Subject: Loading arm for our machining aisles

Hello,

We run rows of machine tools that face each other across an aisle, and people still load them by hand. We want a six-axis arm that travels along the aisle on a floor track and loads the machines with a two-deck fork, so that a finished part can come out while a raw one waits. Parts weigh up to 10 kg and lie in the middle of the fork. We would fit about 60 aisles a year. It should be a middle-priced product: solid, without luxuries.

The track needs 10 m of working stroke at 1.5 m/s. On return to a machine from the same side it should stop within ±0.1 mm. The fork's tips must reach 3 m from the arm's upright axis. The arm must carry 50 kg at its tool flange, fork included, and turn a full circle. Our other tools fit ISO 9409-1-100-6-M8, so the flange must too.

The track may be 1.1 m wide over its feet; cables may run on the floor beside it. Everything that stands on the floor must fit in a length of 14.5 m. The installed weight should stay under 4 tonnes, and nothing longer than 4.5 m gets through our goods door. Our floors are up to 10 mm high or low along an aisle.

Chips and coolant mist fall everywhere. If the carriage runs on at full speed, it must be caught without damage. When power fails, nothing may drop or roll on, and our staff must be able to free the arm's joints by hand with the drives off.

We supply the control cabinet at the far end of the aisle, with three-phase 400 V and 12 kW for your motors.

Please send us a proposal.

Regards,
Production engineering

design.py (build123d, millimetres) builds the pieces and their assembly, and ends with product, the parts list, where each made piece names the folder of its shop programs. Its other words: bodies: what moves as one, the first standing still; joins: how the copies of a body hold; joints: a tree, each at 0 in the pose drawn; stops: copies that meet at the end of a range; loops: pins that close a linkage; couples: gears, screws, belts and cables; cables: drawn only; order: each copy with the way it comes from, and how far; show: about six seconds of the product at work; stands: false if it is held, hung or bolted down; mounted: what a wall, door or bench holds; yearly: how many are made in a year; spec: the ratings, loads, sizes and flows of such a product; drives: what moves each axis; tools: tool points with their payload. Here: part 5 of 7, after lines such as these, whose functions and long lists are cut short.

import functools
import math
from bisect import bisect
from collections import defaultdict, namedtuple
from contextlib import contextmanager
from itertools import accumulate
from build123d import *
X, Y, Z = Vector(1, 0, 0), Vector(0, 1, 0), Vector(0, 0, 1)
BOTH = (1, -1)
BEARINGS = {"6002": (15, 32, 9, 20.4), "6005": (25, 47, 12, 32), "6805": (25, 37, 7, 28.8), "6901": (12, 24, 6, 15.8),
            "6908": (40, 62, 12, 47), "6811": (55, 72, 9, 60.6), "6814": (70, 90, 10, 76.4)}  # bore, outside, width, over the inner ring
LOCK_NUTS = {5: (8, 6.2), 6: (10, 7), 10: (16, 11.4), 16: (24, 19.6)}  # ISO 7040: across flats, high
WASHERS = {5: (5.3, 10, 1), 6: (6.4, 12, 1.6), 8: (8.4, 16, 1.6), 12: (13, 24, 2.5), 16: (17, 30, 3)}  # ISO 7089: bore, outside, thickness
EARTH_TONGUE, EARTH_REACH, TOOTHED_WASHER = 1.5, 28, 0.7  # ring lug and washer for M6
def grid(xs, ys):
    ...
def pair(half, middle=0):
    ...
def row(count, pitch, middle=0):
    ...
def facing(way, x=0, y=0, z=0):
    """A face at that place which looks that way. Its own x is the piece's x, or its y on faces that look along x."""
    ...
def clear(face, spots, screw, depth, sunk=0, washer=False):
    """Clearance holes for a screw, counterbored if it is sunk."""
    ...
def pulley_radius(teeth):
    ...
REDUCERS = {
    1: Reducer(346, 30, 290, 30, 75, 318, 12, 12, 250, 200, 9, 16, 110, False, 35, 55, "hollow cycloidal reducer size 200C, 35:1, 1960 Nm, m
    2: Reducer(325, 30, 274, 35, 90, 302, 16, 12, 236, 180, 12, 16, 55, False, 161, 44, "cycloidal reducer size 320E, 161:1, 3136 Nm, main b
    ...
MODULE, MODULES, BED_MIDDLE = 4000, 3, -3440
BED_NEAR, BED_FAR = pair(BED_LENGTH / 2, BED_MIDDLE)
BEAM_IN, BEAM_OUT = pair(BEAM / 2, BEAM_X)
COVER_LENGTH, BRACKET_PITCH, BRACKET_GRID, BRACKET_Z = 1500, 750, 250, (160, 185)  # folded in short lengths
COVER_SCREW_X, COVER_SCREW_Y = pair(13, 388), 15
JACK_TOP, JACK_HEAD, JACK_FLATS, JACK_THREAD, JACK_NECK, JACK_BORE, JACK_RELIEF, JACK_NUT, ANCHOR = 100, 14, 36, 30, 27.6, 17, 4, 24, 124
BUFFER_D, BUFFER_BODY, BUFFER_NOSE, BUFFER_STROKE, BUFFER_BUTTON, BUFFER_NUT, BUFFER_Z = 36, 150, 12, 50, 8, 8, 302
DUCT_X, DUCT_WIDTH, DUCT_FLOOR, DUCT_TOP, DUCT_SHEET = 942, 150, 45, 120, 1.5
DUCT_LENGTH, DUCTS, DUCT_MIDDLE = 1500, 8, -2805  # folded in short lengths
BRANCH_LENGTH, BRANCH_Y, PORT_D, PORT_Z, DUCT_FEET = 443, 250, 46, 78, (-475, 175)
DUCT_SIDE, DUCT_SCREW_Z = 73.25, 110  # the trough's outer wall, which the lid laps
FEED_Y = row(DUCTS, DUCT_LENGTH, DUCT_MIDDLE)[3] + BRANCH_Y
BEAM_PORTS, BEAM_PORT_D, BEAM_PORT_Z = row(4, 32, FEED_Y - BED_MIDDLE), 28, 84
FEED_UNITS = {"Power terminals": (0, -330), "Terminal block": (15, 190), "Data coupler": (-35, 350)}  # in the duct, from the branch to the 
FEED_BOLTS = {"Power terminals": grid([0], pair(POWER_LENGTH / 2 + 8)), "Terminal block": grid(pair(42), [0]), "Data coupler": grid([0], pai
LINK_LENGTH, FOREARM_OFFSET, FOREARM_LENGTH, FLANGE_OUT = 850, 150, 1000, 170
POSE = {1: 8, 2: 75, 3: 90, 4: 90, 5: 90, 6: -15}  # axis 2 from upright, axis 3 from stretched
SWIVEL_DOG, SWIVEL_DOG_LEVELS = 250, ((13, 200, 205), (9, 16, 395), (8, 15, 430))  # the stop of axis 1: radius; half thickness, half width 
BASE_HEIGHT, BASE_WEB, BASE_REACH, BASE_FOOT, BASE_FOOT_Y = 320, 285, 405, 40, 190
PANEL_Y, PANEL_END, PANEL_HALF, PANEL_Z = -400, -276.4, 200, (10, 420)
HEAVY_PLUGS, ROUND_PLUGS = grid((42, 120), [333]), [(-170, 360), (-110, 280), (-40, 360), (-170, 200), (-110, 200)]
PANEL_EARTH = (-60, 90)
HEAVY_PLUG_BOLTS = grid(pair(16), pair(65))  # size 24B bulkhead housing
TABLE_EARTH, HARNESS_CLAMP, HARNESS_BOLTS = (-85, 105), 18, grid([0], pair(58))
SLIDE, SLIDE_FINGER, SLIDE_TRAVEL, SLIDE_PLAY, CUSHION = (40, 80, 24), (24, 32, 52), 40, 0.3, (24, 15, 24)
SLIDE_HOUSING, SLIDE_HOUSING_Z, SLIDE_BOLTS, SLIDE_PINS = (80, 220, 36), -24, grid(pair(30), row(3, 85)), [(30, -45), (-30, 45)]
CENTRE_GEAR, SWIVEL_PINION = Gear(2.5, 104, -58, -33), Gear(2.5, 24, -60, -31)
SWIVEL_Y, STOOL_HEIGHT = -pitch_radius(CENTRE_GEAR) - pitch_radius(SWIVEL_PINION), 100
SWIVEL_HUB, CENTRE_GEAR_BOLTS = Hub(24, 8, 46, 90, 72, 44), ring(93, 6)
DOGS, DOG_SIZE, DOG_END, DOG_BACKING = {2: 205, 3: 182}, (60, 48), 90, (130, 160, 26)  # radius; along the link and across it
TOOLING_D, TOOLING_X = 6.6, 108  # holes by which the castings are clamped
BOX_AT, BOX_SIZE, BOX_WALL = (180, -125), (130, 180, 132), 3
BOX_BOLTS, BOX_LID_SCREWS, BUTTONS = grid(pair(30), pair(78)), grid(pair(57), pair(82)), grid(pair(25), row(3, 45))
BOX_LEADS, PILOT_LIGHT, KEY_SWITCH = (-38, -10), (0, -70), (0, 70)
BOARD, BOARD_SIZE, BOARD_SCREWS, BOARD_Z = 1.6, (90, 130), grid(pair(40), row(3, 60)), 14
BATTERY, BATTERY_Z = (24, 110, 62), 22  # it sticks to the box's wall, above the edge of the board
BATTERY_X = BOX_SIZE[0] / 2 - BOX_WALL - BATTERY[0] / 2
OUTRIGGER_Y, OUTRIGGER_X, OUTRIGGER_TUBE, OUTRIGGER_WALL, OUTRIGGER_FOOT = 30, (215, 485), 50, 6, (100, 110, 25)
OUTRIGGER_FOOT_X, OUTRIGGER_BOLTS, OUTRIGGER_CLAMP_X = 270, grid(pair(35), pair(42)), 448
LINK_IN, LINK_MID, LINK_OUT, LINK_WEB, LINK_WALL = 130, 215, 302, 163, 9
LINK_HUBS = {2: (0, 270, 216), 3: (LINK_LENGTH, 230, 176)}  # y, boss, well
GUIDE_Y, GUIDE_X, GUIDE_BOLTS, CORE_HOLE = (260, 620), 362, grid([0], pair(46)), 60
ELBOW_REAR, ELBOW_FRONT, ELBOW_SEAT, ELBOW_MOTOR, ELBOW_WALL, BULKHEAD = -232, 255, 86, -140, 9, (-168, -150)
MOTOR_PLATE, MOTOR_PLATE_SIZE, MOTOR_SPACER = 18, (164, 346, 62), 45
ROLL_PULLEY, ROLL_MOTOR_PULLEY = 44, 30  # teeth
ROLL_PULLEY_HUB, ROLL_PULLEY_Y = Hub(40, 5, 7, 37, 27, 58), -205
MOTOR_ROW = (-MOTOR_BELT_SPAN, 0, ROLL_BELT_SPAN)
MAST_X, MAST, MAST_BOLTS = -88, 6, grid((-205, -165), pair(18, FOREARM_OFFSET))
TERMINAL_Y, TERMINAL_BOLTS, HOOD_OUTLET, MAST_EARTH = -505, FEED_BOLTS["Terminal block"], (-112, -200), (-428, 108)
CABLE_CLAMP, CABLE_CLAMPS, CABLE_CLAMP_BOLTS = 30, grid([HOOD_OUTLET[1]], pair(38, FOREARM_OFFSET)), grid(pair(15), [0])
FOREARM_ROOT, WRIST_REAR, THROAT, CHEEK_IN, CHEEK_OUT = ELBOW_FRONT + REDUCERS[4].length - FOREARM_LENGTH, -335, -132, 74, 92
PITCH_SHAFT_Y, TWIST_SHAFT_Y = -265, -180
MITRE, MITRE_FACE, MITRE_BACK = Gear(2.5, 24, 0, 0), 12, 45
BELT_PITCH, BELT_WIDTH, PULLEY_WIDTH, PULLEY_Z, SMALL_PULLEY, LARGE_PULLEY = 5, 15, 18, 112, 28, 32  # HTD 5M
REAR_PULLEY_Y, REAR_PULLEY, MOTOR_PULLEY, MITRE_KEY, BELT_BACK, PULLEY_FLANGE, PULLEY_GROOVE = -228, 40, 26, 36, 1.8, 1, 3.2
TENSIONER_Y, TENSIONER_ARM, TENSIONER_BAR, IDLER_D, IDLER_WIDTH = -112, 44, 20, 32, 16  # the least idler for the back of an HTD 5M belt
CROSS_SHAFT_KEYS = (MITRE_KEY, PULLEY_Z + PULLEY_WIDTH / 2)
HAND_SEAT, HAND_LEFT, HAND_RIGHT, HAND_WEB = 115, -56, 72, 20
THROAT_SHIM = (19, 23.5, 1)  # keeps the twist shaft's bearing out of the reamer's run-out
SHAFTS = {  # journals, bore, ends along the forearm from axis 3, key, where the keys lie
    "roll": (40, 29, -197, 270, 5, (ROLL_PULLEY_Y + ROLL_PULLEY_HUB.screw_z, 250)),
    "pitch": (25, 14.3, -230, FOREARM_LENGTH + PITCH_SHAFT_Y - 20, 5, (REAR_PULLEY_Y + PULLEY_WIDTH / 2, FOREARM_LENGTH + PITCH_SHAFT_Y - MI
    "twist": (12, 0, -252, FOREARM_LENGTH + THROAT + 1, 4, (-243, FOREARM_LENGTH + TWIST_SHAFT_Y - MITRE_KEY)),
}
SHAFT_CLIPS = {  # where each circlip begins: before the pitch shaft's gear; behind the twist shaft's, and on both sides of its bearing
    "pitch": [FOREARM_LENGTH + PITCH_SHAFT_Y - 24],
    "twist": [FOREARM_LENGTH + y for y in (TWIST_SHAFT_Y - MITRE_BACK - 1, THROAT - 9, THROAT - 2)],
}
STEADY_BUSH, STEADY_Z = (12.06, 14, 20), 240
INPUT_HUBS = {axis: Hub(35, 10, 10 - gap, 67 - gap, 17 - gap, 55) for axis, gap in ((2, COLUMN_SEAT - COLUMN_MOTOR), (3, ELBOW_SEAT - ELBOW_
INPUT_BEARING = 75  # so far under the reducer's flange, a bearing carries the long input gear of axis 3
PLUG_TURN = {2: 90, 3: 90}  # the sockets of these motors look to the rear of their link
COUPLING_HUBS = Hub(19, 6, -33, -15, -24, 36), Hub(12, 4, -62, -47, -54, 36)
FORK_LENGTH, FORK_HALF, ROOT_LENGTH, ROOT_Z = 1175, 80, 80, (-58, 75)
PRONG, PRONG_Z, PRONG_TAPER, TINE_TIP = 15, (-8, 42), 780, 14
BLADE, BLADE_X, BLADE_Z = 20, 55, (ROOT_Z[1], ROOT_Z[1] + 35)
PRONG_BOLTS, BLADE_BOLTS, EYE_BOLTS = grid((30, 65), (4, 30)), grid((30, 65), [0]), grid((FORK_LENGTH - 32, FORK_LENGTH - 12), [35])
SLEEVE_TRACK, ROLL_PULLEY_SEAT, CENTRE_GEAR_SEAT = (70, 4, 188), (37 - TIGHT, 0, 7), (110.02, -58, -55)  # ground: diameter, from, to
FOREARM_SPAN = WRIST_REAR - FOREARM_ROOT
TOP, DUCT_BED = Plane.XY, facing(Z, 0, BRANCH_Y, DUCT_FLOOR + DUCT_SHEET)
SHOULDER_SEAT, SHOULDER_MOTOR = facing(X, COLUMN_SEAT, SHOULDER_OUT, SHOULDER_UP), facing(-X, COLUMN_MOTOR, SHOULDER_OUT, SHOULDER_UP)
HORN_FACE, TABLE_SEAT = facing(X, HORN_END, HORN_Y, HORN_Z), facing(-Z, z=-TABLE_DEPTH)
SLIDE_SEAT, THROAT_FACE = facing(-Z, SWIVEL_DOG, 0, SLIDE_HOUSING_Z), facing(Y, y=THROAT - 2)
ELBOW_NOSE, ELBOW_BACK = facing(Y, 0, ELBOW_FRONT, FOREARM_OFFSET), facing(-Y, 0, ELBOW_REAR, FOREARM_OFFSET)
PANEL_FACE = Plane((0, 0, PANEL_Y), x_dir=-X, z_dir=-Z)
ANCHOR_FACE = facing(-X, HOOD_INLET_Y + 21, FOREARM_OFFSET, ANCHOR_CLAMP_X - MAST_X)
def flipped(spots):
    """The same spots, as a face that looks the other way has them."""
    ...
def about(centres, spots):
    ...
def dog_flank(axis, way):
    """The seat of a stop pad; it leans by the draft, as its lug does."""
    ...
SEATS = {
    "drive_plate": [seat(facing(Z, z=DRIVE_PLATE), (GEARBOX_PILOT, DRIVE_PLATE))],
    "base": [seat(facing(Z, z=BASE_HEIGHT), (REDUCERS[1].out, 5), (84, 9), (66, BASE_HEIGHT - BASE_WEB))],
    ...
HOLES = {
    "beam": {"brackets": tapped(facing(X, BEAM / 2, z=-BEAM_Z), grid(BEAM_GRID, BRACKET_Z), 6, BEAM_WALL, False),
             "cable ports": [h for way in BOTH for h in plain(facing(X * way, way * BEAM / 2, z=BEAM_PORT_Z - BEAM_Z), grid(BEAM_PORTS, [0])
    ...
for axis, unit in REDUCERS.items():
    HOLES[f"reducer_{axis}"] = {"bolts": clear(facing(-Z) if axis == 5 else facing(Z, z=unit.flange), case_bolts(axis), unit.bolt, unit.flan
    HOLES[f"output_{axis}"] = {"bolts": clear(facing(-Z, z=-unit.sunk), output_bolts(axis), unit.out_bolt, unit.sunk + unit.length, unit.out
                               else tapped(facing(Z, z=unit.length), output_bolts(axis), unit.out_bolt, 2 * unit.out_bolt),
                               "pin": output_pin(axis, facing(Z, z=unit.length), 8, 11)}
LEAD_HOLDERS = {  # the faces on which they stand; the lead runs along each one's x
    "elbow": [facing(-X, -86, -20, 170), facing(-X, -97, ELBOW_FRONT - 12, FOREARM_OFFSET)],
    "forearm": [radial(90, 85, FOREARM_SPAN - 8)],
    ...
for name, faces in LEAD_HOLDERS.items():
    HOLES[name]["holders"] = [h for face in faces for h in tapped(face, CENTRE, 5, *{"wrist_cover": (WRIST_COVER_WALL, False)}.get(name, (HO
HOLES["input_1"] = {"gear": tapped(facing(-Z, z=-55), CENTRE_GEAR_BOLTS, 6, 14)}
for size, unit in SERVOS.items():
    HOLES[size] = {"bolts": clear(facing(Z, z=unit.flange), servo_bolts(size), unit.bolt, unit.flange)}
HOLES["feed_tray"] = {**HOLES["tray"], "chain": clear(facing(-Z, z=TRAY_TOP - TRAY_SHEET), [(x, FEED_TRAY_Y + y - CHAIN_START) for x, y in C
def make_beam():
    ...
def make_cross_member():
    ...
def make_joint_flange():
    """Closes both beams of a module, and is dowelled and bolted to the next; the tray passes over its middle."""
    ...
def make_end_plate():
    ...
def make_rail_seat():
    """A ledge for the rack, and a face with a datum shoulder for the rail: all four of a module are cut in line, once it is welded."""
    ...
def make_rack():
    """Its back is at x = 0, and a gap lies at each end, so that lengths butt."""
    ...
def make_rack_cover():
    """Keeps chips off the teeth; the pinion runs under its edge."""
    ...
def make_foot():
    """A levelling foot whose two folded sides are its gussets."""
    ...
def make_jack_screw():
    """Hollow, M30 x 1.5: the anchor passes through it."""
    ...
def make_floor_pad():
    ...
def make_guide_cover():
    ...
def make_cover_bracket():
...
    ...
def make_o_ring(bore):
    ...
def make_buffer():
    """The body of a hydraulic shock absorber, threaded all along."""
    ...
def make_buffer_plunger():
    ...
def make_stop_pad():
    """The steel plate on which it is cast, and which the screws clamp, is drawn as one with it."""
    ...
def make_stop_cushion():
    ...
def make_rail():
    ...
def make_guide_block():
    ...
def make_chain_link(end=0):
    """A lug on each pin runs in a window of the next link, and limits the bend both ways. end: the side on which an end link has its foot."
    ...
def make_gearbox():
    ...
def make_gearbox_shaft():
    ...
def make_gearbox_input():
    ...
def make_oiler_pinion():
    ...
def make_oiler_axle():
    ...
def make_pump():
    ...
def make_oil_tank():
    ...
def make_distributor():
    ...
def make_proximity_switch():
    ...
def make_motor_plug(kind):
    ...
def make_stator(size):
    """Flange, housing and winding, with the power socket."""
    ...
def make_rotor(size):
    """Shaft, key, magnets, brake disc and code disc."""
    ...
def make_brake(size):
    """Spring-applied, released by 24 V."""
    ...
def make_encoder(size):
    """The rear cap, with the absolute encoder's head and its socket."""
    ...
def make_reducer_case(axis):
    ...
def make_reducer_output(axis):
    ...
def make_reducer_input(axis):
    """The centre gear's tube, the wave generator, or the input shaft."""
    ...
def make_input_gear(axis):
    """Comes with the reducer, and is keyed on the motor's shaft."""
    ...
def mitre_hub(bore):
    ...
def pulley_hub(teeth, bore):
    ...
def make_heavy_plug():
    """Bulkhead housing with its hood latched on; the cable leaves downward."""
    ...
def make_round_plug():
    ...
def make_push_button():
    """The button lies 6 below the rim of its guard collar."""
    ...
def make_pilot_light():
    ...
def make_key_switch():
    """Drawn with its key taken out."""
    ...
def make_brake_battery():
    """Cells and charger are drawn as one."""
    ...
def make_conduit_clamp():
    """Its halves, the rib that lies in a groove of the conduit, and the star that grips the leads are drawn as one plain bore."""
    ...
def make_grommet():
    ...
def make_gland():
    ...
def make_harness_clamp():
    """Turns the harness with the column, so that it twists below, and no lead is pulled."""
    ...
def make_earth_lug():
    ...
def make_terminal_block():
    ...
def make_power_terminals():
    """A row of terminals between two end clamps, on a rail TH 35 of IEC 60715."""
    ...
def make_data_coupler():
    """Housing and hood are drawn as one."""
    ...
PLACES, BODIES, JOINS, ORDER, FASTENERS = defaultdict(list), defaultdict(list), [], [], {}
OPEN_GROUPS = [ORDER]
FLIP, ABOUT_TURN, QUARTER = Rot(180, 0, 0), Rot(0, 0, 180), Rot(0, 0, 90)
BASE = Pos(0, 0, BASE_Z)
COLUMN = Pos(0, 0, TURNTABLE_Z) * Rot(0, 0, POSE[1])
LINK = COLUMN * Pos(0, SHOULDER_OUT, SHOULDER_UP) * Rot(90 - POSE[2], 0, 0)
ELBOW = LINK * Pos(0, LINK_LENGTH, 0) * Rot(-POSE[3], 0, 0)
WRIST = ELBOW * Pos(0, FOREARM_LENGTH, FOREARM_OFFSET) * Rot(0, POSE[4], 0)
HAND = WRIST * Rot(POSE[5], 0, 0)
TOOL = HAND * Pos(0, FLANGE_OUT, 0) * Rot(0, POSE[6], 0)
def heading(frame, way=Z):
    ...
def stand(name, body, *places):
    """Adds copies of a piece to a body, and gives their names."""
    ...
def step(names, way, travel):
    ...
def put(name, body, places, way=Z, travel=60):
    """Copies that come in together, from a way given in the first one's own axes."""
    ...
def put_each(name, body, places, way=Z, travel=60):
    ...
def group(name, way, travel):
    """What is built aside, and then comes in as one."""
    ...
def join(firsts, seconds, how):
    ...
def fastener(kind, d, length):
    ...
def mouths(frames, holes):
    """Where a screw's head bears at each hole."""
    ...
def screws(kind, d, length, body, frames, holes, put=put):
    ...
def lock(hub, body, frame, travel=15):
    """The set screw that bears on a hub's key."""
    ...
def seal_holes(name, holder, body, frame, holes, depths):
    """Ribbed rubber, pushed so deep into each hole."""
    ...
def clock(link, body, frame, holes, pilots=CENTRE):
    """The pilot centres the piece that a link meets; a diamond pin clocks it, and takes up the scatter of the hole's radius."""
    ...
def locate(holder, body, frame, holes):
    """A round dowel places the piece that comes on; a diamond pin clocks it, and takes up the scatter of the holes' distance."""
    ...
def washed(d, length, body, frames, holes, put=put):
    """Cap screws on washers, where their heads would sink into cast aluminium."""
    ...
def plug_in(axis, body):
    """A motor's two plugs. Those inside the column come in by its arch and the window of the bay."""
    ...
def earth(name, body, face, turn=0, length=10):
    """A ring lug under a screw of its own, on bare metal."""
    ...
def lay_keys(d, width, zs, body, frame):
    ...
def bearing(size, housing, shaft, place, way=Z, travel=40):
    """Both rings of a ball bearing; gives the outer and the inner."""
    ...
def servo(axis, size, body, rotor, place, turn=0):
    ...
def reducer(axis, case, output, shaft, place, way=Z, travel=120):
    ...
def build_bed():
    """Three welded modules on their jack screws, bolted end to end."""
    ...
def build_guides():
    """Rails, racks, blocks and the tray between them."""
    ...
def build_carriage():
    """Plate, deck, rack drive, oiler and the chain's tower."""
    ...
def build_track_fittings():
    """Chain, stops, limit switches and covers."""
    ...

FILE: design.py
def build_duct():
    """The cable duct beside the track, with branches to the bed and to the machines."""
    tees, turned_about, lids = {3: [-1], 6: [-1], 7: [-1, 1]}, 6, []
    for k, y in enumerate(row(DUCTS, DUCT_LENGTH, DUCT_MIDDLE)):
        place = Pos(DUCT_X, y, 0) * Rot(0, 0, 180 * (k == turned_about))
        trough = put("Duct tee" if k in tees else "Duct", "frame", place, Z, 150)
        join(trough, put("Duct foot", "frame", [place * Pos(0, dy, 0) for dy in DUCT_FEET], -Z), "weld")  # spot welds
        lids.append(("Duct lid", place))
        for way in BOTH if k in tees else ():
            port = place * Pos(0, BRANCH_Y, 0) * Rot(0, 0, -90 * way) * Pos(0, DUCT_SIDE, 0)
            if way in tees[k]:
                middle = port * Pos(0, BRANCH_LENGTH / 2, 0)
                branch = put("Branch", "frame", middle, Z, 150)
                join(branch, trough + put("Duct foot", "frame", [middle * Pos(0, dy, 0) for dy in pair(118)], -Z), "weld")
                lids.append(("Branch lid", middle))
            else:
                join(trough, put("Port blank", "frame", port * facing(Y, z=PORT_Z).location), "weld")
        if y + BRANCH_Y == FEED_Y:
            for name, spot in FEED_UNITS.items():
                block = place * DUCT_BED.location * Pos(*spot)
                put(name, "frame", block, Z, 100)
                screws("Cap", 5, 16, "frame", block, HOLES[name]["screws"])
                put("Lock nut M5", "frame", [block * Pos(*bolt, -DUCT_SHEET) * FLIP for bolt in FEED_BOLTS[name]], Z, 15)
            stud, = mouths(place, HOLES["duct_tee"]["earth"])
            earth("duct", "frame", stud, -90, 12)
            put("Lock nut M6", "frame", stud * Pos(0, 0, -DUCT_SHEET) * FLIP, Z, 15)
    couplers = [Pos(DUCT_X, y, 0) for y in row(DUCTS - 1, DUCT_LENGTH, DUCT_MIDDLE)]
    put("Duct coupler", "frame", couplers, Z, 100)
    screws("Button", 6, 14, "frame", couplers, HOLES["duct_coupler"]["screws"])
    under = [place * Pos(0, 0, -2 * DUCT_SHEET) * FLIP for place in mouths(couplers, HOLES["duct_coupler"]["screws"])]
    put("Toothed washer", "frame", under, Z, 15)  # they bite into the zinc, so that every length is earthed
    put("Lock nut M6", "frame", [place * Pos(0, 0, TOOTHED_WASHER) for place in under], Z, 15)
    for name, lid in lids:
        put(name, "frame", lid)
        screws("Tapping", 4.2, 9.5, "frame", lid, HOLES["duct_lid"]["screws"], put_each)  # they also earth the lid
    earth("bed", "frame", facing(X, BEAM_OUT, BED_MIDDLE + BRACKET_GRID, BRACKET_Z[0]).location, 180)
    for k, way in grid(range(MODULES - 1), BOTH):
        y = BED_NEAR + (k + 1) * MODULE + way * 2 * COVER_SCREW_Y
        earth((k, way), "frame", facing(-X, -BEAM_OUT, y, BRACKET_Z[0]).location, 90)


def build_column():
    """Axis 1 is built on the bench, from the turntable out, and lowered onto the deck's pins."""
    with group("column", Z, 600):
        table = put("Turntable", "column", COLUMN)
        join(table, put("Oil seal 70", "column", COLUMN * FLIP, -Z), "press")
        locate(table, "column", COLUMN, HOLES["turntable"]["pins"])
        place = COLUMN * TABLE_SEAT.location
        with group("reducer 1", -Z, 150):
            reducer(1, "column", "carriage", "centre gear", place)
            put("Centre gear", "centre gear", COLUMN)
            screws("Cap", 6, 20, "centre gear", COLUMN, HOLES["centre_gear"]["bolts"])
        screws("Cap", 12, 55, "column", place, HOLES["reducer_1"]["bolts"])
        stool = COLUMN * Pos(0, SWIVEL_Y, 0) * ABOUT_TURN
        motor, turn = stool * Pos(0, 0, STOOL_HEIGHT), 180 / SWIVEL_PINION.teeth
        put("Motor stool", "column", stool)
        with group("motor 1", Z, 200):
            servo(1, "Swivel", "column", "swivel rotor", motor, turn)
            with group("swivel pinion", -Z, 60):  # its bearing is pressed on at the bench; the outer ring floats in the turntable's H7 seat
                pinion = put("Swivel pinion", "swivel rotor", stool * Rot(0, 0, turn), -Z)
                join(pinion, bearing("6002", "column", "swivel rotor", COLUMN * Pos(0, SWIVEL_Y, -71), -Z)[1], "press")
            lock(SWIVEL_HUB, "swivel rotor", stool * Rot(0, 0, turn))
        screws("Cap", 8, 130, "column", motor, HOLES["Swivel"]["bolts"])
        put_each(fastener("Set", 10, 10), "column", [place * Pos(0, 0, -1) for place in mouths(stool, HOLES["motor_stool"]["grease"]) + mouths(COLUMN, HOLES["turntable"]["grease"])], Z, 15)
        put("Harness clamp", "column", COLUMN)
        screws("Cap", 6, 16, "column", COLUMN, HOLES["harness_clamp"]["bolts"])
        earth("column", "column", COLUMN * Pos(*TABLE_EARTH), -45)
        column = put("Column", "column", COLUMN, Z, 450)
        seal_holes("Blanking plug 10", column, "column", COLUMN, HOLES["column"]["side tooling"], (5, 14))
        washed(16, 55, "column", COLUMN, HOLES["turntable"]["column"])
        plug_in(1, "column")
        locate(table, "column", COLUMN, HOLES["turntable"]["stop pins"])
        stop = COLUMN * Pos(SWIVEL_DOG, 0, SLIDE_HOUSING_Z)
        floor = stop * Pos(0, 0, -SLIDE[2] - SLIDE_PLAY)
        with group("trailing stop", -Z, 60):
            housing = put("Stop housing", "column", stop)
            join(put("Stop cushion", "column", [floor * Pos(0, y, 0) for y in pair((SLIDE[1] + CUSHION[1]) / 2 + SLIDE_TRAVEL)]), housing, "glue")
            put("Trailing stop", "trailing stop", floor * Pos(0, 0, 0.05), Z, 90)
        screws("Cap", 8, 50, "column", stop, HOLES["stop_housing"]["bolts"])
        with group("base", -Z, 300):
            clock(put("Base", "carriage", BASE), "carriage", BASE, HOLES["base"]["pin"])
            foot = BASE * Pos(0, 0, BASE_HEIGHT - 9)
            put("Cable sleeve", "carriage", foot)
            join(["Reducer 1 output-1"], put(f"O-ring {SLEEVE_TRACK[0]}", "carriage", foot * Pos(0, 0, 6), Z, 200), "press")  # only its squeeze holds it
        screws("Cap", 16, 55, "carriage", BASE, HOLES["base"]["reducer"])
    screws("Cap", 20, 70, "carriage", BASE, HOLES["base"]["bolts"])
    panel, rear = BASE * Plane((0, 0, 0), x_dir=-X, z_dir=Y).location, BASE * ABOUT_TURN
    face = panel * PANEL_FACE.location
    with group("rear drum", -Y, 330):
        sides = put("Connector panel", "carriage", panel, -Z)
        join(sides, put("Clinch nut M6", "carriage", face * Pos(*PANEL_EARTH, -2) * FLIP, Z, 8), "press")
        drum = put("Rear drum", "carriage", rear, -Y)
        join(drum, sides, "weld")  # TIG stitches
        join(drum + sides, put("Panel roof", "carriage", BASE * Pos(0, 0, PANEL_Z[1]), -Y), "weld")
    put("Drum", "carriage", BASE, Y, 345)
    screws("Button", 6, 12, "carriage", [BASE, rear], HOLES["drum"]["screws"], put_each)
    with group("plug plate", -Y, 60):
        sheet, plugs = put("Plug plate", "carriage", face), [face * Pos(x, y, 2) for x, y in HEAVY_PLUGS]
        join(sheet, put("Clinch nut M4", "carriage", [face * Pos(*spot) * FLIP for spot in about(HEAVY_PLUGS, HEAVY_PLUG_BOLTS)], Z, 8), "press")
        put("Heavy plug", "carriage", plugs)  # housing and hood are drawn as one, and so are each round socket and its plug
        screws("Cap", 4, 10, "carriage", plugs, HOLES["heavy_socket"]["screws"])
        put("Round plug", "carriage", [face * Pos(x, y, 2) for x, y in ROUND_PLUGS])
        put("Plug nut", "carriage", [face * Pos(x, y, 0) * FLIP for x, y in ROUND_PLUGS], Z, 16)
    screws("Tapping", 4.2, 9.5, "carriage", face, HOLES["plug_plate"]["screws"])  # they also earth the plate
    earth("arm", "carriage", face * Pos(*PANEL_EARTH), -90)
    cap, box = COLUMN * HORN_FACE.location, COLUMN * Pos(*BOX_AT)
    put("Horn cap", "column", cap)
    screws("Cap", 5, 16, "column", cap, HOLES["horn_cap"]["screws"])
    put("Brake box", "column", box)
    put("Spacer sleeve", "column", [box * Pos(*spot) for spot in BOX_BOLTS], Z, 140)  # these take the screws' preload off the plastic
    put("Washer M6", "column", mouths(box, HOLES["brake_box"]["bolts"]), Z, 140)
    screws("Button", 6, 14, "column", box * Pos(0, 0, 1.6), HOLES["brake_box"]["bolts"])
    glands = mouths(box, HOLES["brake_box"]["leads"])
    board, lid = box * Pos(0, 0, BOARD_Z), box * Pos(0, 0, BOX_SIZE[2])
    put("Brake board", "column", board, Z, 130)
    screws("Tapping", 2.9, 9.5, "column", board, HOLES["brake_board"]["screws"])
    join(["Brake box-1"], put("Brake battery", "column", box * Pos(BATTERY_X, 0, BATTERY_Z), Z, 115), "glue")  # self-adhesive hook-and-loop tape, so that it can be changed
    put("Gland", "column", glands, Z, 12)
    put("Gland nut", "column", [place * Pos(0, 0, -BOX_WALL) * FLIP for place in glands], Z, 10)
    with group("brake buttons", Z, 50):
        put("Brake box lid", "column", lid)
        put("Push button", "column", mouths(lid, HOLES["brake_box_lid"]["buttons"]))
        put("Pilot light", "column", mouths(lid, HOLES["brake_box_lid"]["light"]))
        put("Key switch", "column", mouths(lid, HOLES["brake_box_lid"]["key"]))
        put("Button nut", "column", [lid * Pos(x, y, 0) * FLIP for x, y in [*BUTTONS, PILOT_LIGHT, KEY_SWITCH]])
    screws("Tapping", 4.2, 13, "column", lid, HOLES["brake_box_lid"]["screws"])
    foot, tube = COLUMN * Pos(OUTRIGGER_FOOT_X, OUTRIGGER_Y, 0), COLUMN * Pos(0, OUTRIGGER_Y, OUTRIGGER_FOOT[2] + OUTRIGGER_TUBE / 2)
    with group("outrigger", Z, 50):
        join(put("Outrigger foot", "column", foot), put("Outrigger", "column", tube), "weld")
    screws("Cap", 8, 40, "column", foot, HOLES["outrigger_foot"]["bolts"])
    clamp = tube * facing(-Z, OUTRIGGER_CLAMP_X, 0, -OUTRIGGER_TUBE / 2).location
    put("Conduit clamp", "column", clamp)
    screws("Cap", 6, 40, "column", clamp, HOLES["conduit_clamp"]["bolts"])


def build_main_joint(axis, housing, body, rotor, size, place, motor):
    """Axes 2 and 3 are alike: seal and reducer from the right, and the motor with its input gear from the left."""
    unit = REDUCERS[axis]
    join([f"{housing}-1"], put("Oil seal 55", body, place * Pos(0, 0, -SEATS[housing.lower()][0].steps[0][1] - 8), Z, 90), "press")
    with group(f"reducer {axis}", heading(place), 150):
        reducer(axis, body, "link arm", None, place)
    screws("Cap", 12, unit.flange + 25, body, place, HOLES[f"reducer_{axis}"]["bolts"])
    with group(f"motor {axis}", heading(motor), 300):
        servo(axis, size, body, rotor, motor * Rot(0, 0, PLUG_TURN[axis]), -PLUG_TURN[axis])
        if axis == 2:
            put("Reducer 2 input", rotor, place, Z, 80)
        else:
            with group("input gear 3", heading(place), 80):  # its bearing is pressed on at the bench; the outer ring slides into the elbow with retaining compound
                gear = put("Reducer 3 input", rotor, place)
                outer, inner = bearing("6811", body, rotor, place * Pos(0, 0, -INPUT_BEARING), Z, 110)
                join(gear, inner, "press")
                join([f"{housing}-1"], outer, "glue")
        lock(INPUT_HUBS[axis], rotor, place)
    screws("Cap", unit.bolt, 35, body, motor, HOLES[size]["bolts"])


def build_link_arm():
    put(fastener("Set", 10, 10), "column", mouths(COLUMN, HOLES["column"]["grease"]), Z, 260)
    build_main_joint(2, "Column", "column", "shoulder rotor", "Large", COLUMN * SHOULDER_SEAT.location, COLUMN * SHOULDER_MOTOR.location)
    plug_in(2, "column")
    with group("link arm", heading(LINK, X), 100):
        link = put("Link arm", "link arm", LINK, X)
        seal_holes("Blanking plug 6.6", link, "link arm", LINK, HOLES["link_arm"]["tooling"], [7] * 4)
        clock(link, "link arm", LINK, HOLES["link_arm"]["pins"], [(0, y) for y, _, _ in LINK_HUBS.values()])
        for axis, way in grid(DOGS, BOTH):
            flank = LINK * dog_flank(axis, way).location
            put("Stop pad", "link arm", flank, Z, 20)
            screws("Cap", 6, 16, "link arm", flank, HOLES["stop_pad"]["screws"])
    screws("Cap", 16, 55, "link arm", LINK, HOLES["link_arm"]["axis 2"])
    with group("elbow", heading(LINK, -X), 100):
        seal_holes("Blanking plug 10", put("Elbow", "elbow", ELBOW), "elbow", ELBOW, HOLES["elbow"]["tooling"], (3, 3, 3, 55))
        locate(["Elbow-1"], "elbow", ELBOW, HOLES["elbow"]["plate pins"])
        put_each(fastener("Set", 10, 10), "elbow", [place * Pos(0, 0, -2) for place in mouths(ELBOW, HOLES["elbow"]["grease"])], Z, 15)
        build_main_joint(3, "Elbow", "elbow", "elbow rotor", "Elbow", ELBOW * facing(X, ELBOW_SEAT).location, ELBOW * facing(-X, ELBOW_MOTOR).location)
        plug_in(3, "elbow")
        build_wrist(build_forearm())
    screws("Cap", 12, 45, "link arm", LINK, HOLES["link_arm"]["axis 3"])
    caps = {axis: LINK * facing(X, LINK_OUT, y).location for axis, (y, _, _) in LINK_HUBS.items()}
    put("Shoulder cap", "link arm", caps[2])
    screws("Button", 6, 12, "link arm", caps[2], HOLES["shoulder_cap"]["screws"])
    put("Elbow cap", "link arm", caps[3])
    screws("Button", 6, 12, "link arm", caps[3], [h for h in HOLES["elbow_cap"]["screws"] if h.at.X < 0])
    bracket = put("Hose bracket", "link arm", LINK, X, 220)
    screws("Cap", 6, 16, "link arm", LINK, HOLES["hose_bracket"]["screws"])
    join(bracket, put("Conduit bush", "link arm", mouths(LINK, HOLES["hose_bracket"]["conduit"])), "press")
    guides = [LINK * facing(X, LINK_OUT, y).location for y in GUIDE_Y]
    put("Hose guide", "link arm", guides[0])
    put("Hose guard", "link arm", LINK * facing(Y, GUIDE_X, sum(GUIDE_Y) / 2).location, Z, 35)
    ORDER.append({"put": stand("Hose guide", "link arm", guides[1]), "path": [heading(LINK, Y * 40), heading(LINK, X * 130)]})
    screws("Cap", 8, 20, "link arm", guides, HOLES["hose_guide"]["bolts"])


SHAFT_LINE = WRIST * facing(Y, y=-FOREARM_LENGTH).location


def keyed_shaft(name, place):
    d, _, _, _, width, keys = SHAFTS[name]
    shaft = put(f"{name.title()} shaft", f"{name} shaft", place)
    return shaft, [functools.partial(lay_keys, d, width, [z], f"{name} shaft", place) for z in keys]


def circlip(name, k):
    put(f"Circlip {SHAFTS[name][0]}", f"{name} shaft", SHAFT_LINE * Pos(0, 0, SHAFT_CLIPS[name][k]), Z, 170)


def fit_mitre(bore, body, place, way):
    put(f"Mitre gear {bore}", body, place, way, 200)
    lock(mitre_hub(bore), body, place)


def fit_pulley(teeth, bore, body, place, way=Z):
    put(f"Pulley {teeth}T {bore}", body, place, way, 30)
    lock(pulley_hub(teeth, bore), body, place, 20 if teeth == REAR_PULLEY else 15)


def lay_belt(name, body, pulley, toward):
    place = Plane((pulley * Pos(0, 0, (PULLEY_WIDTH - BELT_WIDTH) / 2)).position, x_dir=toward, z_dir=heading(pulley)).location
    OPEN_GROUPS[-1].append({"put": stand(name, body, place), "in_place": "wound"})  # endless, slipped over the pulleys


def fit_tensioner(body, span, cheek):
    """As drawn, the idler just touches a belt of the least length; swung in, it takes up 2 mm."""
    large, small = (pulley_radius(teeth) + BELT_BACK for teeth in (LARGE_PULLEY, SMALL_PULLEY))
    lean = math.asin((large - small) / span)
    arm = cheek * Pos(TENSIONER_Y, 0, 0) * Rot(0, 0, math.degrees(lean + math.asin((large + IDLER_D / 2 + TENSIONER_Y * math.sin(lean)) / TENSIONER_ARM)))
    put("Tensioner arm", "forearm", arm)
    screws("Cap", 8, 35, "forearm", arm, HOLES["tensioner_arm"]["pivot"])
    place, = mouths(arm, HOLES["tensioner_arm"]["idler"])
    step(stand("Idler stud", "forearm", place) + stand("Idler roller", body, place * Pos(0, 0, 1)), heading(place), 40)

def build_forearm():
    """The forearm with its reducer from the front; the three nested shafts and their motors from behind."""
    nose, plate = ELBOW * ELBOW_NOSE.location, ELBOW * ELBOW_BACK.location
    tube, roll = nose * Pos(0, 0, REDUCERS[4].length) * Rot(0, 0, POSE[4]), ELBOW * facing(Y, z=FOREARM_OFFSET).location * Rot(0, 0, -90)
    with group("forearm", heading(nose), 60):
        forearm = put("Forearm", "forearm", tube)
        clock(forearm, "forearm", tube, HOLES["forearm"]["pin"])
        reducer(4, "elbow", "forearm", "roll shaft", nose, -Z)
        screws("Cap", 10, 75, "forearm", nose * Rot(0, 0, POSE[4]), HOLES["output_4"]["bolts"])
    screws("Cap", 8, 30, "elbow", nose, HOLES["reducer_4"]["bolts"], put_each)
    with group("roll shaft", heading(plate), 520):
        shaft, (rear_key, front_key) = keyed_shaft("roll", roll)
        outer, inner = bearing("6908", "elbow", "roll shaft", roll * Pos(0, 0, BULKHEAD[0]), -Z, 50)
        join(shaft, inner, "press")
        join(["Elbow-1"], outer, "press")
        rear_key(), front_key()
        wheel = put("Roll pulley", "roll shaft", roll * Pos(0, 0, ROLL_PULLEY_Y), -Z)
        lock(ROLL_PULLEY_HUB, "roll shaft", roll * Pos(0, 0, ROLL_PULLEY_Y))
    with group("wrist motors", heading(plate), 1150):
        put("Motor plate", "elbow", plate)
        pitch, twist, rolling = (plate * Pos(0, y, MOTOR_PLATE) * QUARTER for y in MOTOR_ROW)
        servo(4, "Roll", "elbow", "roll rotor", rolling, 90)
        servo(5, "Wrist", "elbow", "pitch rotor", pitch, 90)
        screws("Cap", 8, 25, "elbow", [rolling, pitch], HOLES["Wrist"]["bolts"])
        roll_pulley, pulley = (motor * QUARTER * Pos(0, 0, ELBOW_REAR - MOTOR_PLATE - y) * FLIP for motor, y in ((rolling, ROLL_PULLEY_Y), (pitch, REAR_PULLEY_Y)))
        fit_pulley(ROLL_MOTOR_PULLEY, 19, "roll rotor", roll_pulley)
        fit_pulley(MOTOR_PULLEY, 19, "pitch rotor", pulley)
        put("Motor spacer", "elbow", twist)
        put(fastener("Set", 10, 10), "elbow", mouths(twist, HOLES["motor_spacer"]["key"]), Z, 15)
        twist *= Pos(0, 0, MOTOR_SPACER)
        line = Plane(SHAFT_LINE.position, x_dir=heading(twist, X), z_dir=heading(SHAFT_LINE)).location
        with group("motor 6", heading(plate), 1200):
            inner_shaft, (rear_key, twist_key) = keyed_shaft("twist", line)
            rear_key()
            put("Coupling", "twist shaft", twist)
            servo(6, "Wrist", "elbow", "twist shaft", twist)
            for hub in COUPLING_HUBS:
                lock(hub, "twist shaft", twist)
        screws("Cap", 8, 70, "elbow", twist, HOLES["Wrist"]["bolts"])
        with group("pitch shaft", heading(nose), 1120):
            shaft, (rear_key, pitch_key) = keyed_shaft("pitch", SHAFT_LINE)
            ends = SHAFT_LINE * Pos(0, 0, SHAFTS["pitch"][2]), SHAFT_LINE * Pos(0, 0, SHAFTS["pitch"][3]) * FLIP
            steady = put("Steady bush", "pitch shaft", SHAFT_LINE * Pos(0, 0, STEADY_Z - STEADY_BUSH[2] / 2), Z, 500)  # lifts the twist shaft's whirling speed to twice its highest
            join(shaft, put_each("Needle bearing", "pitch shaft", ends, -Z), "press")
            join(shaft, steady, "glue")  # loose in the tube: a mandrel through the needle bearings centres it while resin, let in by the cross hole, sets
            outer, inner = bearing("6805", "roll shaft", "pitch shaft", roll * Pos(0, 0, ROLL_PULLEY_Y), -Z)
            join(shaft, inner, "press")
            join(wheel, outer, "press")  # a push fit: this end of the shaft floats
            rear_key()
            fit_pulley(REAR_PULLEY, 25, "pitch shaft", SHAFT_LINE * Pos(0, 0, REAR_PULLEY_Y), -Z)
        lay_belt("Motor belt", "elbow", pulley, heading(ELBOW, Z))  # both belts are changed through the motors' seats
        lay_belt("Roll belt", "elbow", roll_pulley, heading(ELBOW, -Z))
    screws("Cap", 6, 30, "elbow", plate, HOLES["motor_plate"]["bolts"])
    outer, inner = bearing("6005", "forearm", "pitch shaft", tube * Pos(0, 0, FOREARM_SPAN - 6), Z, 220)
    join(forearm, outer, "press")
    join(shaft, inner, "press")
    put("Bearing plate", "forearm", tube * Pos(0, 0, FOREARM_SPAN + 6), Z, 220)
    screws("Cap", 5, 12, "forearm", PLACES["Bearing plate"], HOLES["bearing_plate"]["screws"])
    put("Gear spacer", "pitch shaft", tube * Pos(0, 0, FOREARM_SPAN + 6), Z, 220)
    pitch_key()
    fit_mitre(25, "pitch shaft", SHAFT_LINE * Pos(0, 0, FOREARM_LENGTH + PITCH_SHAFT_Y) * FLIP, -Z)
    circlip("pitch", 0)
    circlip("twist", 0)
    twist_key()
    fit_mitre(12, "twist shaft", line * Pos(0, 0, FOREARM_LENGTH + TWIST_SHAFT_Y) * FLIP, -Z)
    circlip("twist", 1)
    return inner_shaft


def build_cartridge(body, teeth, place):
    """A cross shaft with its bearings and mitre gear goes in through a cheek; gives its pulley's place."""
    line = place * Rot(0, 0, 180 / MITRE.teeth + 90)
    with group(f"{body} cartridge", heading(place), 90):
        shaft = put("Cross shaft", body, line)
        first = bearing("6002", "forearm", body, place * Pos(0, 0, 47), -Z, 50)
        housing = put("Cartridge", "forearm", place, Z, 90)
        for outer, inner in (first, bearing("6002", "forearm", body, place * Pos(0, 0, 89), Z, 50)):
            join(housing, outer, "press")
            join(shaft, inner, "press")
        lay_keys(15, 5, CROSS_SHAFT_KEYS, body, line)
        fit_mitre(15, body, line, -Z)
    screws("Cap", 5, 16, "forearm", place, HOLES["cartridge"]["bolts"])
    fit_pulley(teeth, 15, body, line * Pos(0, 0, PULLEY_Z))
    return line * Pos(0, 0, PULLEY_Z)


def build_wrist(inner_shaft):
    housing = put("Wrist housing", "forearm", WRIST, Y, 220)
    washed(8, 35, "forearm", PLACES["Forearm"], HOLES["forearm"]["bolts"], put_each)
    put_each(fastener("Set", 10, 10), "forearm", [place * Pos(0, 0, -1) for place in mouths(WRIST, HOLES["wrist_housing"]["grease"])], Z, 15)
    throat = WRIST * THROAT_FACE.location
    put("Throat shim", "forearm", throat * Pos(0, 0, -BEARINGS["6901"][2] - THROAT_SHIM[2]), Z, 20)
    outer, inner = bearing("6901", "forearm", "twist shaft", throat * Pos(0, 0, -BEARINGS["6901"][2]))
    join(housing, outer, "press")
    join(inner_shaft, inner, "press")
    circlip("twist", 2)
    put("Bearing cap", "forearm", throat, Z, 20)
    screws("Cap", 4, 16, "forearm", throat, HOLES["bearing_cap"]["screws"])
    nose = HAND * facing(Y, y=HAND_SEAT).location
    with group("hand", heading(HAND, Y), 170):
        hand = put("Hand", "hand", HAND)
        put_each(fastener("Set", 10, 10), "hand", [place * Pos(0, 0, -1) for place in mouths(HAND, HOLES["hand"]["grease"])], Z, 15)
        clock(hand, "hand", HAND, HOLES["hand"]["pin"])
        outer, trunnion = bearing("6814", "hand", "forearm", HAND * facing(X, HAND_RIGHT - 10).location)
        join(hand, outer, "press")
        with group("reducer 6", heading(nose), 110):
            reducer(6, "hand", "flange", "twist input", nose)
            fit_mitre(15, "twist input", HAND * facing(Y).location, -Z)
        screws("Cap", 6, 25, "hand", nose, HOLES["reducer_6"]["bolts"])
    cheek = HAND * facing(X, -CHEEK_OUT - REDUCERS[5].flange).location
    reducer(5, "forearm", "hand", "pitch input", cheek, -Z)
    screws("Cap", 6, 25, "forearm", cheek, HOLES["reducer_5"]["bolts"])
    screws("Cap", 8, 60, "hand", cheek, HOLES["output_5"]["bolts"])
    seal_holes("Blanking plug 6.6", housing, "forearm", WRIST, HOLES["wrist_housing"]["tooling"], [6] * 8)
    for way, body, y in ((-1, "pitch roller", PITCH_SHAFT_Y), (1, "twist roller", TWIST_SHAFT_Y)):
        fit_tensioner(body, -y, WRIST * facing(X * way, way * CHEEK_OUT).location)
    pulley = HAND * facing(-X, -PULLEY_Z).location
    fit_pulley(LARGE_PULLEY, 15, "pitch input", pulley)
    build_cartridge("pitch cross", SMALL_PULLEY, WRIST * facing(-X, y=PITCH_SHAFT_Y).location)
    lay_belt("Pitch belt", "forearm", pulley, heading(WRIST, -Y))
    build_cartridge("twist cross", SMALL_PULLEY, WRIST * facing(X, y=TWIST_SHAFT_Y).location)
    lay_belt("Twist belt", "forearm", build_cartridge("twist idler", LARGE_PULLEY, WRIST * facing(X).location), heading(WRIST, -Y))
    join(["Cartridge-3"], trunnion, "press")
    for way in BOTH:
        cover = WRIST * facing(X * way, way * CHEEK_OUT).location
        put("Wrist cover", "forearm", cover)
        screws("Cap", 5, 40, "forearm", cover, HOLES["wrist_cover"]["screws"])
    screws("Set", 5, 6, "forearm", PLACES["Wrist cover"][0], HOLES["wrist_cover"]["holders"])
    flange = HAND * facing(Y, y=FLANGE_OUT).location * Rot(0, 0, POSE[6])
    with group("tool flange", heading(flange), 60):
        disc = put("Tool flange", "flange", flange)
        clock(disc, "flange", flange, HOLES["tool_flange"]["reducer pin"])
    screws("Cap", 8, 20, "flange", flange, HOLES["tool_flange"]["bolts"])
    clock(disc, "flange", flange, HOLES["tool_flange"]["pin"])


MAST_PLACE = ELBOW * facing(X, MAST_X - MAST).location


def build_hood_and_fork():
    plug_in(4, "elbow")
    plug_in(5, "elbow")
    mast = put("Mast", "elbow", MAST_PLACE, -Z, 30)
    join(mast, put("Grommet", "elbow", mouths(MAST_PLACE, HOLES["mast"]["ports"]), Z, 15), "press")
    screws("Cap", 6, 16, "elbow", MAST_PLACE, HOLES["mast"]["bolts"])
    block = MAST_PLACE * Pos(TERMINAL_Y, FOREARM_OFFSET, 0) * FLIP
    put("Terminal block", "elbow", block)
    washed(5, 12, "elbow", block, HOLES["Terminal block"]["screws"])
    earth("elbow", "elbow", MAST_PLACE * Pos(*MAST_EARTH) * FLIP, 180)
    clamps = [MAST_PLACE * Pos(*spot) * FLIP for spot in CABLE_CLAMPS]
    put("Cable clamp", "elbow", clamps)
    screws("Cap", 5, 35, "elbow", clamps, HOLES["cable_clamp"]["screws"])
    plug_in(6, "elbow")
    anchor = MAST_PLACE * Pos(0, 0, MAST)
    put("Conduit anchor", "elbow", anchor, Z, 20)
    screws("Cap", 6, 10, "elbow", anchor, HOLES["conduit_anchor"]["bolts"])
    put("Conduit clamp", "elbow", anchor * ANCHOR_FACE.location)
    screws("Cap", 6, 40, "elbow", anchor * ANCHOR_FACE.location, HOLES["conduit_clamp"]["bolts"])
    put("Upper hood", "elbow", ELBOW, -Y, 150)
    screws("Cap", 5, 12, "elbow", ELBOW, HOLES["upper_hood"]["screws"])
    put("Lower hood", "elbow", ELBOW, -X, 80)
    screws("Cap", 5, 12, "elbow", ELBOW, HOLES["lower_hood"]["screws"])
    put("Hood lid", "elbow", ELBOW, -Y)
    screws("Tapping", 4.2, 13, "elbow", ELBOW, HOLES["hood_lid"]["screws"])
    put("Fork root", "flange", TOOL, Y)
    screws("Cap", 8, 25, "flange", TOOL, HOLES["fork_root"]["bolts"])
    near, far = TOOL * facing(X, FORK_HALF).location, TOOL * facing(X, -FORK_HALF - PRONG).location
    put("Prong", "flange", near)
    screws("Cap", 8, 30, "flange", near, HOLES["prong"]["bolts"])
    put("Prong", "flange", far, -Z)
    screws("Cap", 8, 30, "flange", far, clear(facing(-Z), flipped(PRONG_BOLTS), 8, PRONG))
    put("Blade", "flange", [TOOL * facing(X, x - BLADE / 2).location for x in pair(BLADE_X)], Y)
    screws("Cap", 8, 50, "flange", PLACES["Blade"], HOLES["blade"]["bolts"])
    put("Photo eye", "flange", near * Pos(0, 0, PRONG))
    screws("Cap", 4, 25, "flange", PLACES["Photo eye"], HOLES["photo_eye"]["screws"])
    for piece, body, frame in zip(LEAD_HOLDERS, ("elbow", "forearm", "forearm", "hand", "flange"), (ELBOW, PLACES["Forearm"][0], PLACES["Wrist cover"][1], HAND, near)):
        put_each("Cable holder", body, [frame * face.location for face in LEAD_HOLDERS[piece]], Z, 15)


build_bed()
build_guides()
build_carriage()
build_track_fittings()
build_duct()
build_column()
build_link_arm()
build_hood_and_fork()


def copies(name, piece):
    return [place * piece for place in PLACES[name]]


if __name__ == "__main__":
    assembly = Compound(children=[
        *copies("Cross member", make_cross_member()),  # Cross member
        *copies("Beam", make_beam()),  # Beam
        *copies("Joint flange", make_joint_flange()),  # Joint flange
        *copies("Foot", make_foot()),  # Foot
        *copies("Rail seat", make_rail_seat()),  # Rail seat
        *copies("Grommet", make_grommet()),  # Grommet
        *copies("Jack screw", make_jack_screw()),  # Jack screw
        *copies("Jack nut", make_nut(JACK_THREAD, 46, JACK_NUT)),  # Jack nut
        *copies("Floor pad", make_floor_pad()),  # Floor pad
        *copies("Anchor", make_pin(16, -ANCHOR, 0)),  # Anchor
        *copies("Lock nut M16", make_nut(16, *LOCK_NUTS[16])),  # Lock nut M16
        *copies("Cap screw M16x55", make_cap_screw(16, 55)),  # Cap screw M16x55
        *copies("Rail", make_rail()),  # Rail
        *copies("Cap screw M8x30", make_cap_screw(8, 30)),  # Cap screw M8x30
        *copies("Rack", make_rack()),  # Rack
        *copies("Rack cover", make_rack_cover()),  # Rack cover
        *copies("Cap screw M8x35", make_cap_screw(8, 35)),  # Cap screw M8x35
        *copies("Dowel 8x40", make_pin(8, 0, 40)),  # Dowel 8x40
        *copies("Guide block", make_guide_block()),  # Guide block
        *copies("Tray", make_tray()),  # Tray
        *copies("Feed tray", make_feed_tray()),  # Feed tray
        *copies("Short glide rail", make_short_glide_rail()),  # Short glide rail
        *copies("Glide rail", make_glide_rail()),  # Glide rail
        *copies("Station flag", make_station_flag()),  # Station flag
        *copies("Button screw M6x12", make_button_screw(6, 12)),  # Button screw M6x12
        *copies("Button screw M5x8", make_button_screw(5, 8)),  # Button screw M5x8
        *copies("Glide strip", make_glide_strip()),  # Glide strip
        *copies("Short glide strip", make_short_glide_strip()),  # Short glide strip
        *copies("Carriage plate", make_carriage_plate()),  # Carriage plate
        *copies("Cap screw M8x25", make_cap_screw(8, 25)),  # Cap screw M8x25
        *copies("Lead-through", make_ribbed_plug(BEAM_PORT_D, 30, 24)),  # Lead-through
        *copies("Riser", make_riser()),  # Riser
        *copies("Deck", make_deck()),  # Deck
        *copies("Cap screw M16x90", make_cap_screw(16, 90)),  # Cap screw M16x90
        *copies("Dowel 16x40", make_pin(16, 0, 40)),  # Dowel 16x40
        *copies("Gearbox", make_gearbox()),  # Gearbox
        *copies("Gearbox shaft", make_gearbox_shaft()),  # Gearbox shaft
        *copies("Gearbox input", make_gearbox_input()),  # Gearbox input
        *copies("Drive plate", make_drive_plate()),  # Drive plate
        *copies("Cap screw M10x20", make_cap_screw(10, 20)),  # Cap screw M10x20
        *copies("Track pinion", make_track_pinion()),  # Track pinion
        *copies("Pinion washer", make_pinion_washer()),  # Pinion washer
        *copies("Cap screw M12x25", make_cap_screw(12, 25)),  # Cap screw M12x25
        *copies("Large stator", make_stator("Large")),  # Large stator
        *copies("Large brake", make_brake("Large")),  # Large brake
        *copies("Large encoder", make_encoder("Large")),  # Large encoder
        *copies("Large rotor", make_rotor("Large")),  # Large rotor
        *copies("Cap screw M12x30", make_cap_screw(12, 30)),  # Cap screw M12x30
        *copies("Set screw M5x6", make_set_screw(5, 6)),  # Set screw M5x6
        *copies("Washer M12", make_ring(*WASHERS[12])),  # Washer M12
        *copies("Cap screw M12x45", make_cap_screw(12, 45)),  # Cap screw M12x45
        *copies("Pinion guard", make_pinion_guard()),  # Pinion guard
        *copies("Tapping screw 4.2x38", make_tapping_screw(4.2, 38)),  # Tapping screw 4.2x38
        *copies("Adjuster", make_adjuster()),  # Adjuster
        *copies("Cap screw M8x60", make_cap_screw(8, 60)),  # Cap screw M8x60
        *copies("Set screw M8x55", make_set_screw(8, 55)),  # Set screw M8x55
        *copies("Nut M8", make_nut(8, 13, 6.8)),  # Nut M8
        *copies("Oiler axle", make_oiler_axle()),  # Oiler axle
        *copies("Oiler pinion", make_oiler_pinion()),  # Oiler pinion
        *copies("Lock nut M10", make_nut(10, *LOCK_NUTS[10])),  # Lock nut M10
        *copies("Proximity switch", make_proximity_switch()),  # Proximity switch
        *copies("Switch nut", make_nut(18, 24, 4)),  # Switch nut
        *copies("Pump stand", make_pump_stand()),  # Pump stand
        *copies("Cap screw M8x20", make_cap_screw(8, 20)),  # Cap screw M8x20
        *copies("Oil pump", make_pump()),  # Oil pump
        *copies("Oil tank", make_oil_tank()),  # Oil tank
        *copies("Cap screw M6x10", make_cap_screw(6, 10)),  # Cap screw M6x10
        *copies("Oil distributor", make_distributor()),  # Oil distributor
        *copies("Cap screw M6x25", make_cap_screw(6, 25)),  # Cap screw M6x25
        *copies("Chain tower", make_chain_tower()),  # Chain tower
        *copies("Earth lug", make_earth_lug()),  # Earth lug
        *copies("Toothed washer", make_ring(6.4, 11, TOOTHED_WASHER)),  # Toothed washer
        *copies("Chain end", make_chain_link(end=1)),  # Chain end
        *copies("Chain link", make_chain_link()),  # Chain link
        *copies("Moving chain end", make_chain_link(end=-1)),  # Moving chain end
        *copies("End stop", make_end_stop()),  # End stop
        *copies("Buffer", make_buffer()),  # Buffer
        *copies("Buffer plunger", make_buffer_plunger()),  # Buffer plunger
        *copies("Buffer nut", make_nut(BUFFER_D, 41, BUFFER_NUT)),  # Buffer nut
        *copies("End plate", make_end_plate()),  # End plate
        *copies("Cap screw M16x45", make_cap_screw(16, 45)),  # Cap screw M16x45
        *copies("Switch plate", make_switch_plate()),  # Switch plate
        *copies("Cap screw M8x16", make_cap_screw(8, 16)),  # Cap screw M8x16
        *copies("Chain shelf", make_chain_shelf()),  # Chain shelf
        *copies("Cap screw M6x12", make_cap_screw(6, 12)),  # Cap screw M6x12
        *copies("Cover bracket", make_cover_bracket()),  # Cover bracket
        *copies("Guide cover", make_guide_cover()),  # Guide cover
        *copies("Button screw M3x5", make_button_screw(3, 5)),  # Button screw M3x5
        *copies("Duct", make_duct()),  # Duct
        *copies("Duct foot", make_duct_foot()),  # Duct foot
        *copies("Duct lid", make_duct_lid()),  # Duct lid
        *copies("Tapping screw 4.2x9.5", make_tapping_screw(4.2, 9.5)),  # Tapping screw 4.2x9.5
        *copies("Duct tee", make_duct_tee()),  # Duct tee
        *copies("Port blank", make_port_blank()),  # Port blank
        *copies("Branch", make_branch()),  # Branch
        *copies("Power terminals", make_power_terminals()),  # Power terminals
        *copies("Terminal block", make_terminal_block()),  # Terminal block
        *copies("Data coupler", make_data_coupler()),  # Data coupler
        *copies("Cap screw M5x16", make_cap_screw(5, 16)),  # Cap screw M5x16
        *copies("Lock nut M5", make_nut(5, *LOCK_NUTS[5])),  # Lock nut M5
        *copies("Lock nut M6", make_nut(6, *LOCK_NUTS[6])),  # Lock nut M6
        *copies("Duct coupler", make_duct_coupler()),  # Duct coupler
        *copies("Branch lid", make_branch_lid()),  # Branch lid
        *copies("Turntable", make_turntable()),  # Turntable
        *copies("Oil seal 70", make_oil_seal(70, 90, 10)),  # Oil seal 70
        *copies("Bearing 6002 outer", make_bearing_ring("6002", outer=True)),  # Bearing 6002 outer
        *copies("Bearing 6002 inner", make_bearing_ring("6002", outer=False)),  # Bearing 6002 inner
        *copies("Dowel 12x30", make_pin(12, 0, 30)),  # Dowel 12x30
        *copies("Reducer 1 case", make_reducer_case(1)),  # Reducer 1 case
        *copies("Reducer 1 output", make_reducer_output(1)),  # Reducer 1 output
        *copies("Reducer 1 input", make_reducer_input(1)),  # Reducer 1 input
        *copies("O-ring 285", make_o_ring(285)),  # O-ring 285
        *copies("Centre gear", make_centre_gear()),  # Centre gear
        *copies("Cap screw M6x20", make_cap_screw(6, 20)),  # Cap screw M6x20
        *copies("Cap screw M12x55", make_cap_screw(12, 55)),  # Cap screw M12x55
        *copies("Dowel 12x40", make_pin(12, 0, 40)),  # Dowel 12x40
        *copies("Motor stool", make_motor_stool()),  # Motor stool
        *copies("Swivel stator", make_stator("Swivel")),  # Swivel stator
        *copies("Swivel brake", make_brake("Swivel")),  # Swivel brake
        *copies("Swivel encoder", make_encoder("Swivel")),  # Swivel encoder
        *copies("Swivel rotor", make_rotor("Swivel")),  # Swivel rotor
        *copies("Swivel pinion", make_swivel_pinion()),  # Swivel pinion
        *copies("Cap screw M8x130", make_cap_screw(8, 130)),  # Cap screw M8x130
        *copies("Set screw M10x10", make_set_screw(10, 10)),  # Set screw M10x10
        *copies("Harness clamp", make_harness_clamp()),  # Harness clamp
        *copies("Cap screw M6x16", make_cap_screw(6, 16)),  # Cap screw M6x16
        *copies("Column", make_column()),  # Column
        *copies("Blanking plug 10", make_ribbed_plug(10, 20)),  # Blanking plug 10
        *copies("Washer M16", make_ring(*WASHERS[16])),  # Washer M16
        *copies("Stop housing", make_stop_housing()),  # Stop housing
        *copies("Stop cushion", make_stop_cushion()),  # Stop cushion
        *copies("Trailing stop", make_trailing_stop()),  # Trailing stop
        *copies("Cap screw M8x50", make_cap_screw(8, 50)),  # Cap screw M8x50
        *copies("Base", make_base()),  # Base
        *copies("Cable sleeve", make_cable_sleeve()),  # Cable sleeve
        *copies("O-ring 70", make_o_ring(70)),  # O-ring 70
        *copies("Cap screw M20x70", make_cap_screw(20, 70)),  # Cap screw M20x70
        *copies("Connector panel", make_connector_panel()),  # Connector panel
        *copies("Rear drum", make_rear_drum()),  # Rear drum
        *copies("Panel roof", make_panel_roof()),  # Panel roof
        *copies("Clinch nut M4", make_clinch_nut(4)),  # Clinch nut M4
        *copies("Clinch nut M6", make_clinch_nut(6)),  # Clinch nut M6
        *copies("Drum", make_drum()),  # Drum
        *copies("Plug plate", make_plug_plate()),  # Plug plate
        *copies("Heavy plug", make_heavy_plug()),  # Heavy plug
        *copies("Cap screw M4x10", make_cap_screw(4, 10)),  # Cap screw M4x10
        *copies("Round plug", make_round_plug()),  # Round plug
        *copies("Plug nut", make_nut(20, 26, 5)),  # Plug nut
        *copies("Horn cap", make_horn_cap()),  # Horn cap
        *copies("Brake box", make_brake_box()),  # Brake box
        *copies("Spacer sleeve", make_ring(6.4, 9, BOX_WALL)),  # Spacer sleeve
        *copies("Washer M6", make_ring(*WASHERS[6])),  # Washer M6
        *copies("Button screw M6x14", make_button_screw(6, 14)),  # Button screw M6x14
        *copies("Brake board", make_brake_board()),  # Brake board
        *copies("Tapping screw 2.9x9.5", make_tapping_screw(2.9, 9.5)),  # Tapping screw 2.9x9.5
        *copies("Gland", make_gland()),  # Gland
        *copies("Gland nut", make_nut(16, 20, 5)),  # Gland nut
        *copies("Brake box lid", make_brake_box_lid()),  # Brake box lid
        *copies("Push button", make_push_button()),  # Push button
        *copies("Pilot light", make_pilot_light()),  # Pilot light
        *copies("Key switch", make_key_switch()),  # Key switch
        *copies("Brake battery", make_brake_battery()),  # Brake battery
        *copies("Button nut", make_nut(16, 19, 4)),  # Button nut
        *copies("Tapping screw 4.2x13", make_tapping_screw(4.2, 13)),  # Tapping screw 4.2x13
        *copies("Outrigger foot", make_outrigger_foot()),  # Outrigger foot
        *copies("Outrigger", make_outrigger()),  # Outrigger
        *copies("Cap screw M8x40", make_cap_screw(8, 40)),  # Cap screw M8x40
        *copies("Conduit clamp", make_conduit_clamp()),  # Conduit clamp
        *copies("Cap screw M6x40", make_cap_screw(6, 40)),  # Cap screw M6x40
        *copies("Oil seal 55", make_oil_seal(55, 72, 8)),  # Oil seal 55
        *copies("Reducer 2 case", make_reducer_case(2)),  # Reducer 2 case
        *copies("Reducer 2 output", make_reducer_output(2)),  # Reducer 2 output
        *copies("O-ring 269", make_o_ring(269)),  # O-ring 269
        *copies("Reducer 2 input", make_input_gear(2)),  # Reducer 2 input
        *copies("Cap screw M12x35", make_cap_screw(12, 35)),  # Cap screw M12x35
        *copies("Power plug", make_motor_plug("Power")),  # Power plug
        *copies("Link arm", make_link_arm()),  # Link arm
        *copies("Blanking plug 6.6", make_ribbed_plug(TOOLING_D, 10)),  # Blanking plug 6.6
        *copies("Stop pad", make_stop_pad()),  # Stop pad
        *copies("Elbow", make_elbow()),  # Elbow
        *copies("Bearing 6811 outer", make_bearing_ring("6811", outer=True)),  # Bearing 6811 outer
        *copies("Bearing 6811 inner", make_bearing_ring("6811", outer=False)),  # Bearing 6811 inner
        *copies("Reducer 3 case", make_reducer_case(3)),  # Reducer 3 case
        *copies("Reducer 3 output", make_reducer_output(3)),  # Reducer 3 output
        *copies("O-ring 225", make_o_ring(225)),  # O-ring 225
        *copies("Cap screw M12x50", make_cap_screw(12, 50)),  # Cap screw M12x50
        *copies("Elbow stator", make_stator("Elbow")),  # Elbow stator
        *copies("Elbow brake", make_brake("Elbow")),  # Elbow brake
        *copies("Elbow encoder", make_encoder("Elbow")),  # Elbow encoder
        *copies("Elbow rotor", make_rotor("Elbow")),  # Elbow rotor
        *copies("Reducer 3 input", make_input_gear(3)),  # Reducer 3 input
        *copies("Forearm", make_forearm()),  # Forearm
        *copies("Reducer 4 case", make_reducer_case(4)),  # Reducer 4 case
        *copies("Reducer 4 output", make_reducer_output(4)),  # Reducer 4 output
        *copies("Reducer 4 input", make_reducer_input(4)),  # Reducer 4 input
        *copies("Cap screw M10x75", make_cap_screw(10, 75)),  # Cap screw M10x75
        *copies("Roll shaft", make_roll_shaft()),  # Roll shaft
        *copies("Bearing 6908 outer", make_bearing_ring("6908", outer=True)),  # Bearing 6908 outer
        *copies("Bearing 6908 inner", make_bearing_ring("6908", outer=False)),  # Bearing 6908 inner
        *copies("Key 5x14", make_key(5)),  # Key 5x14
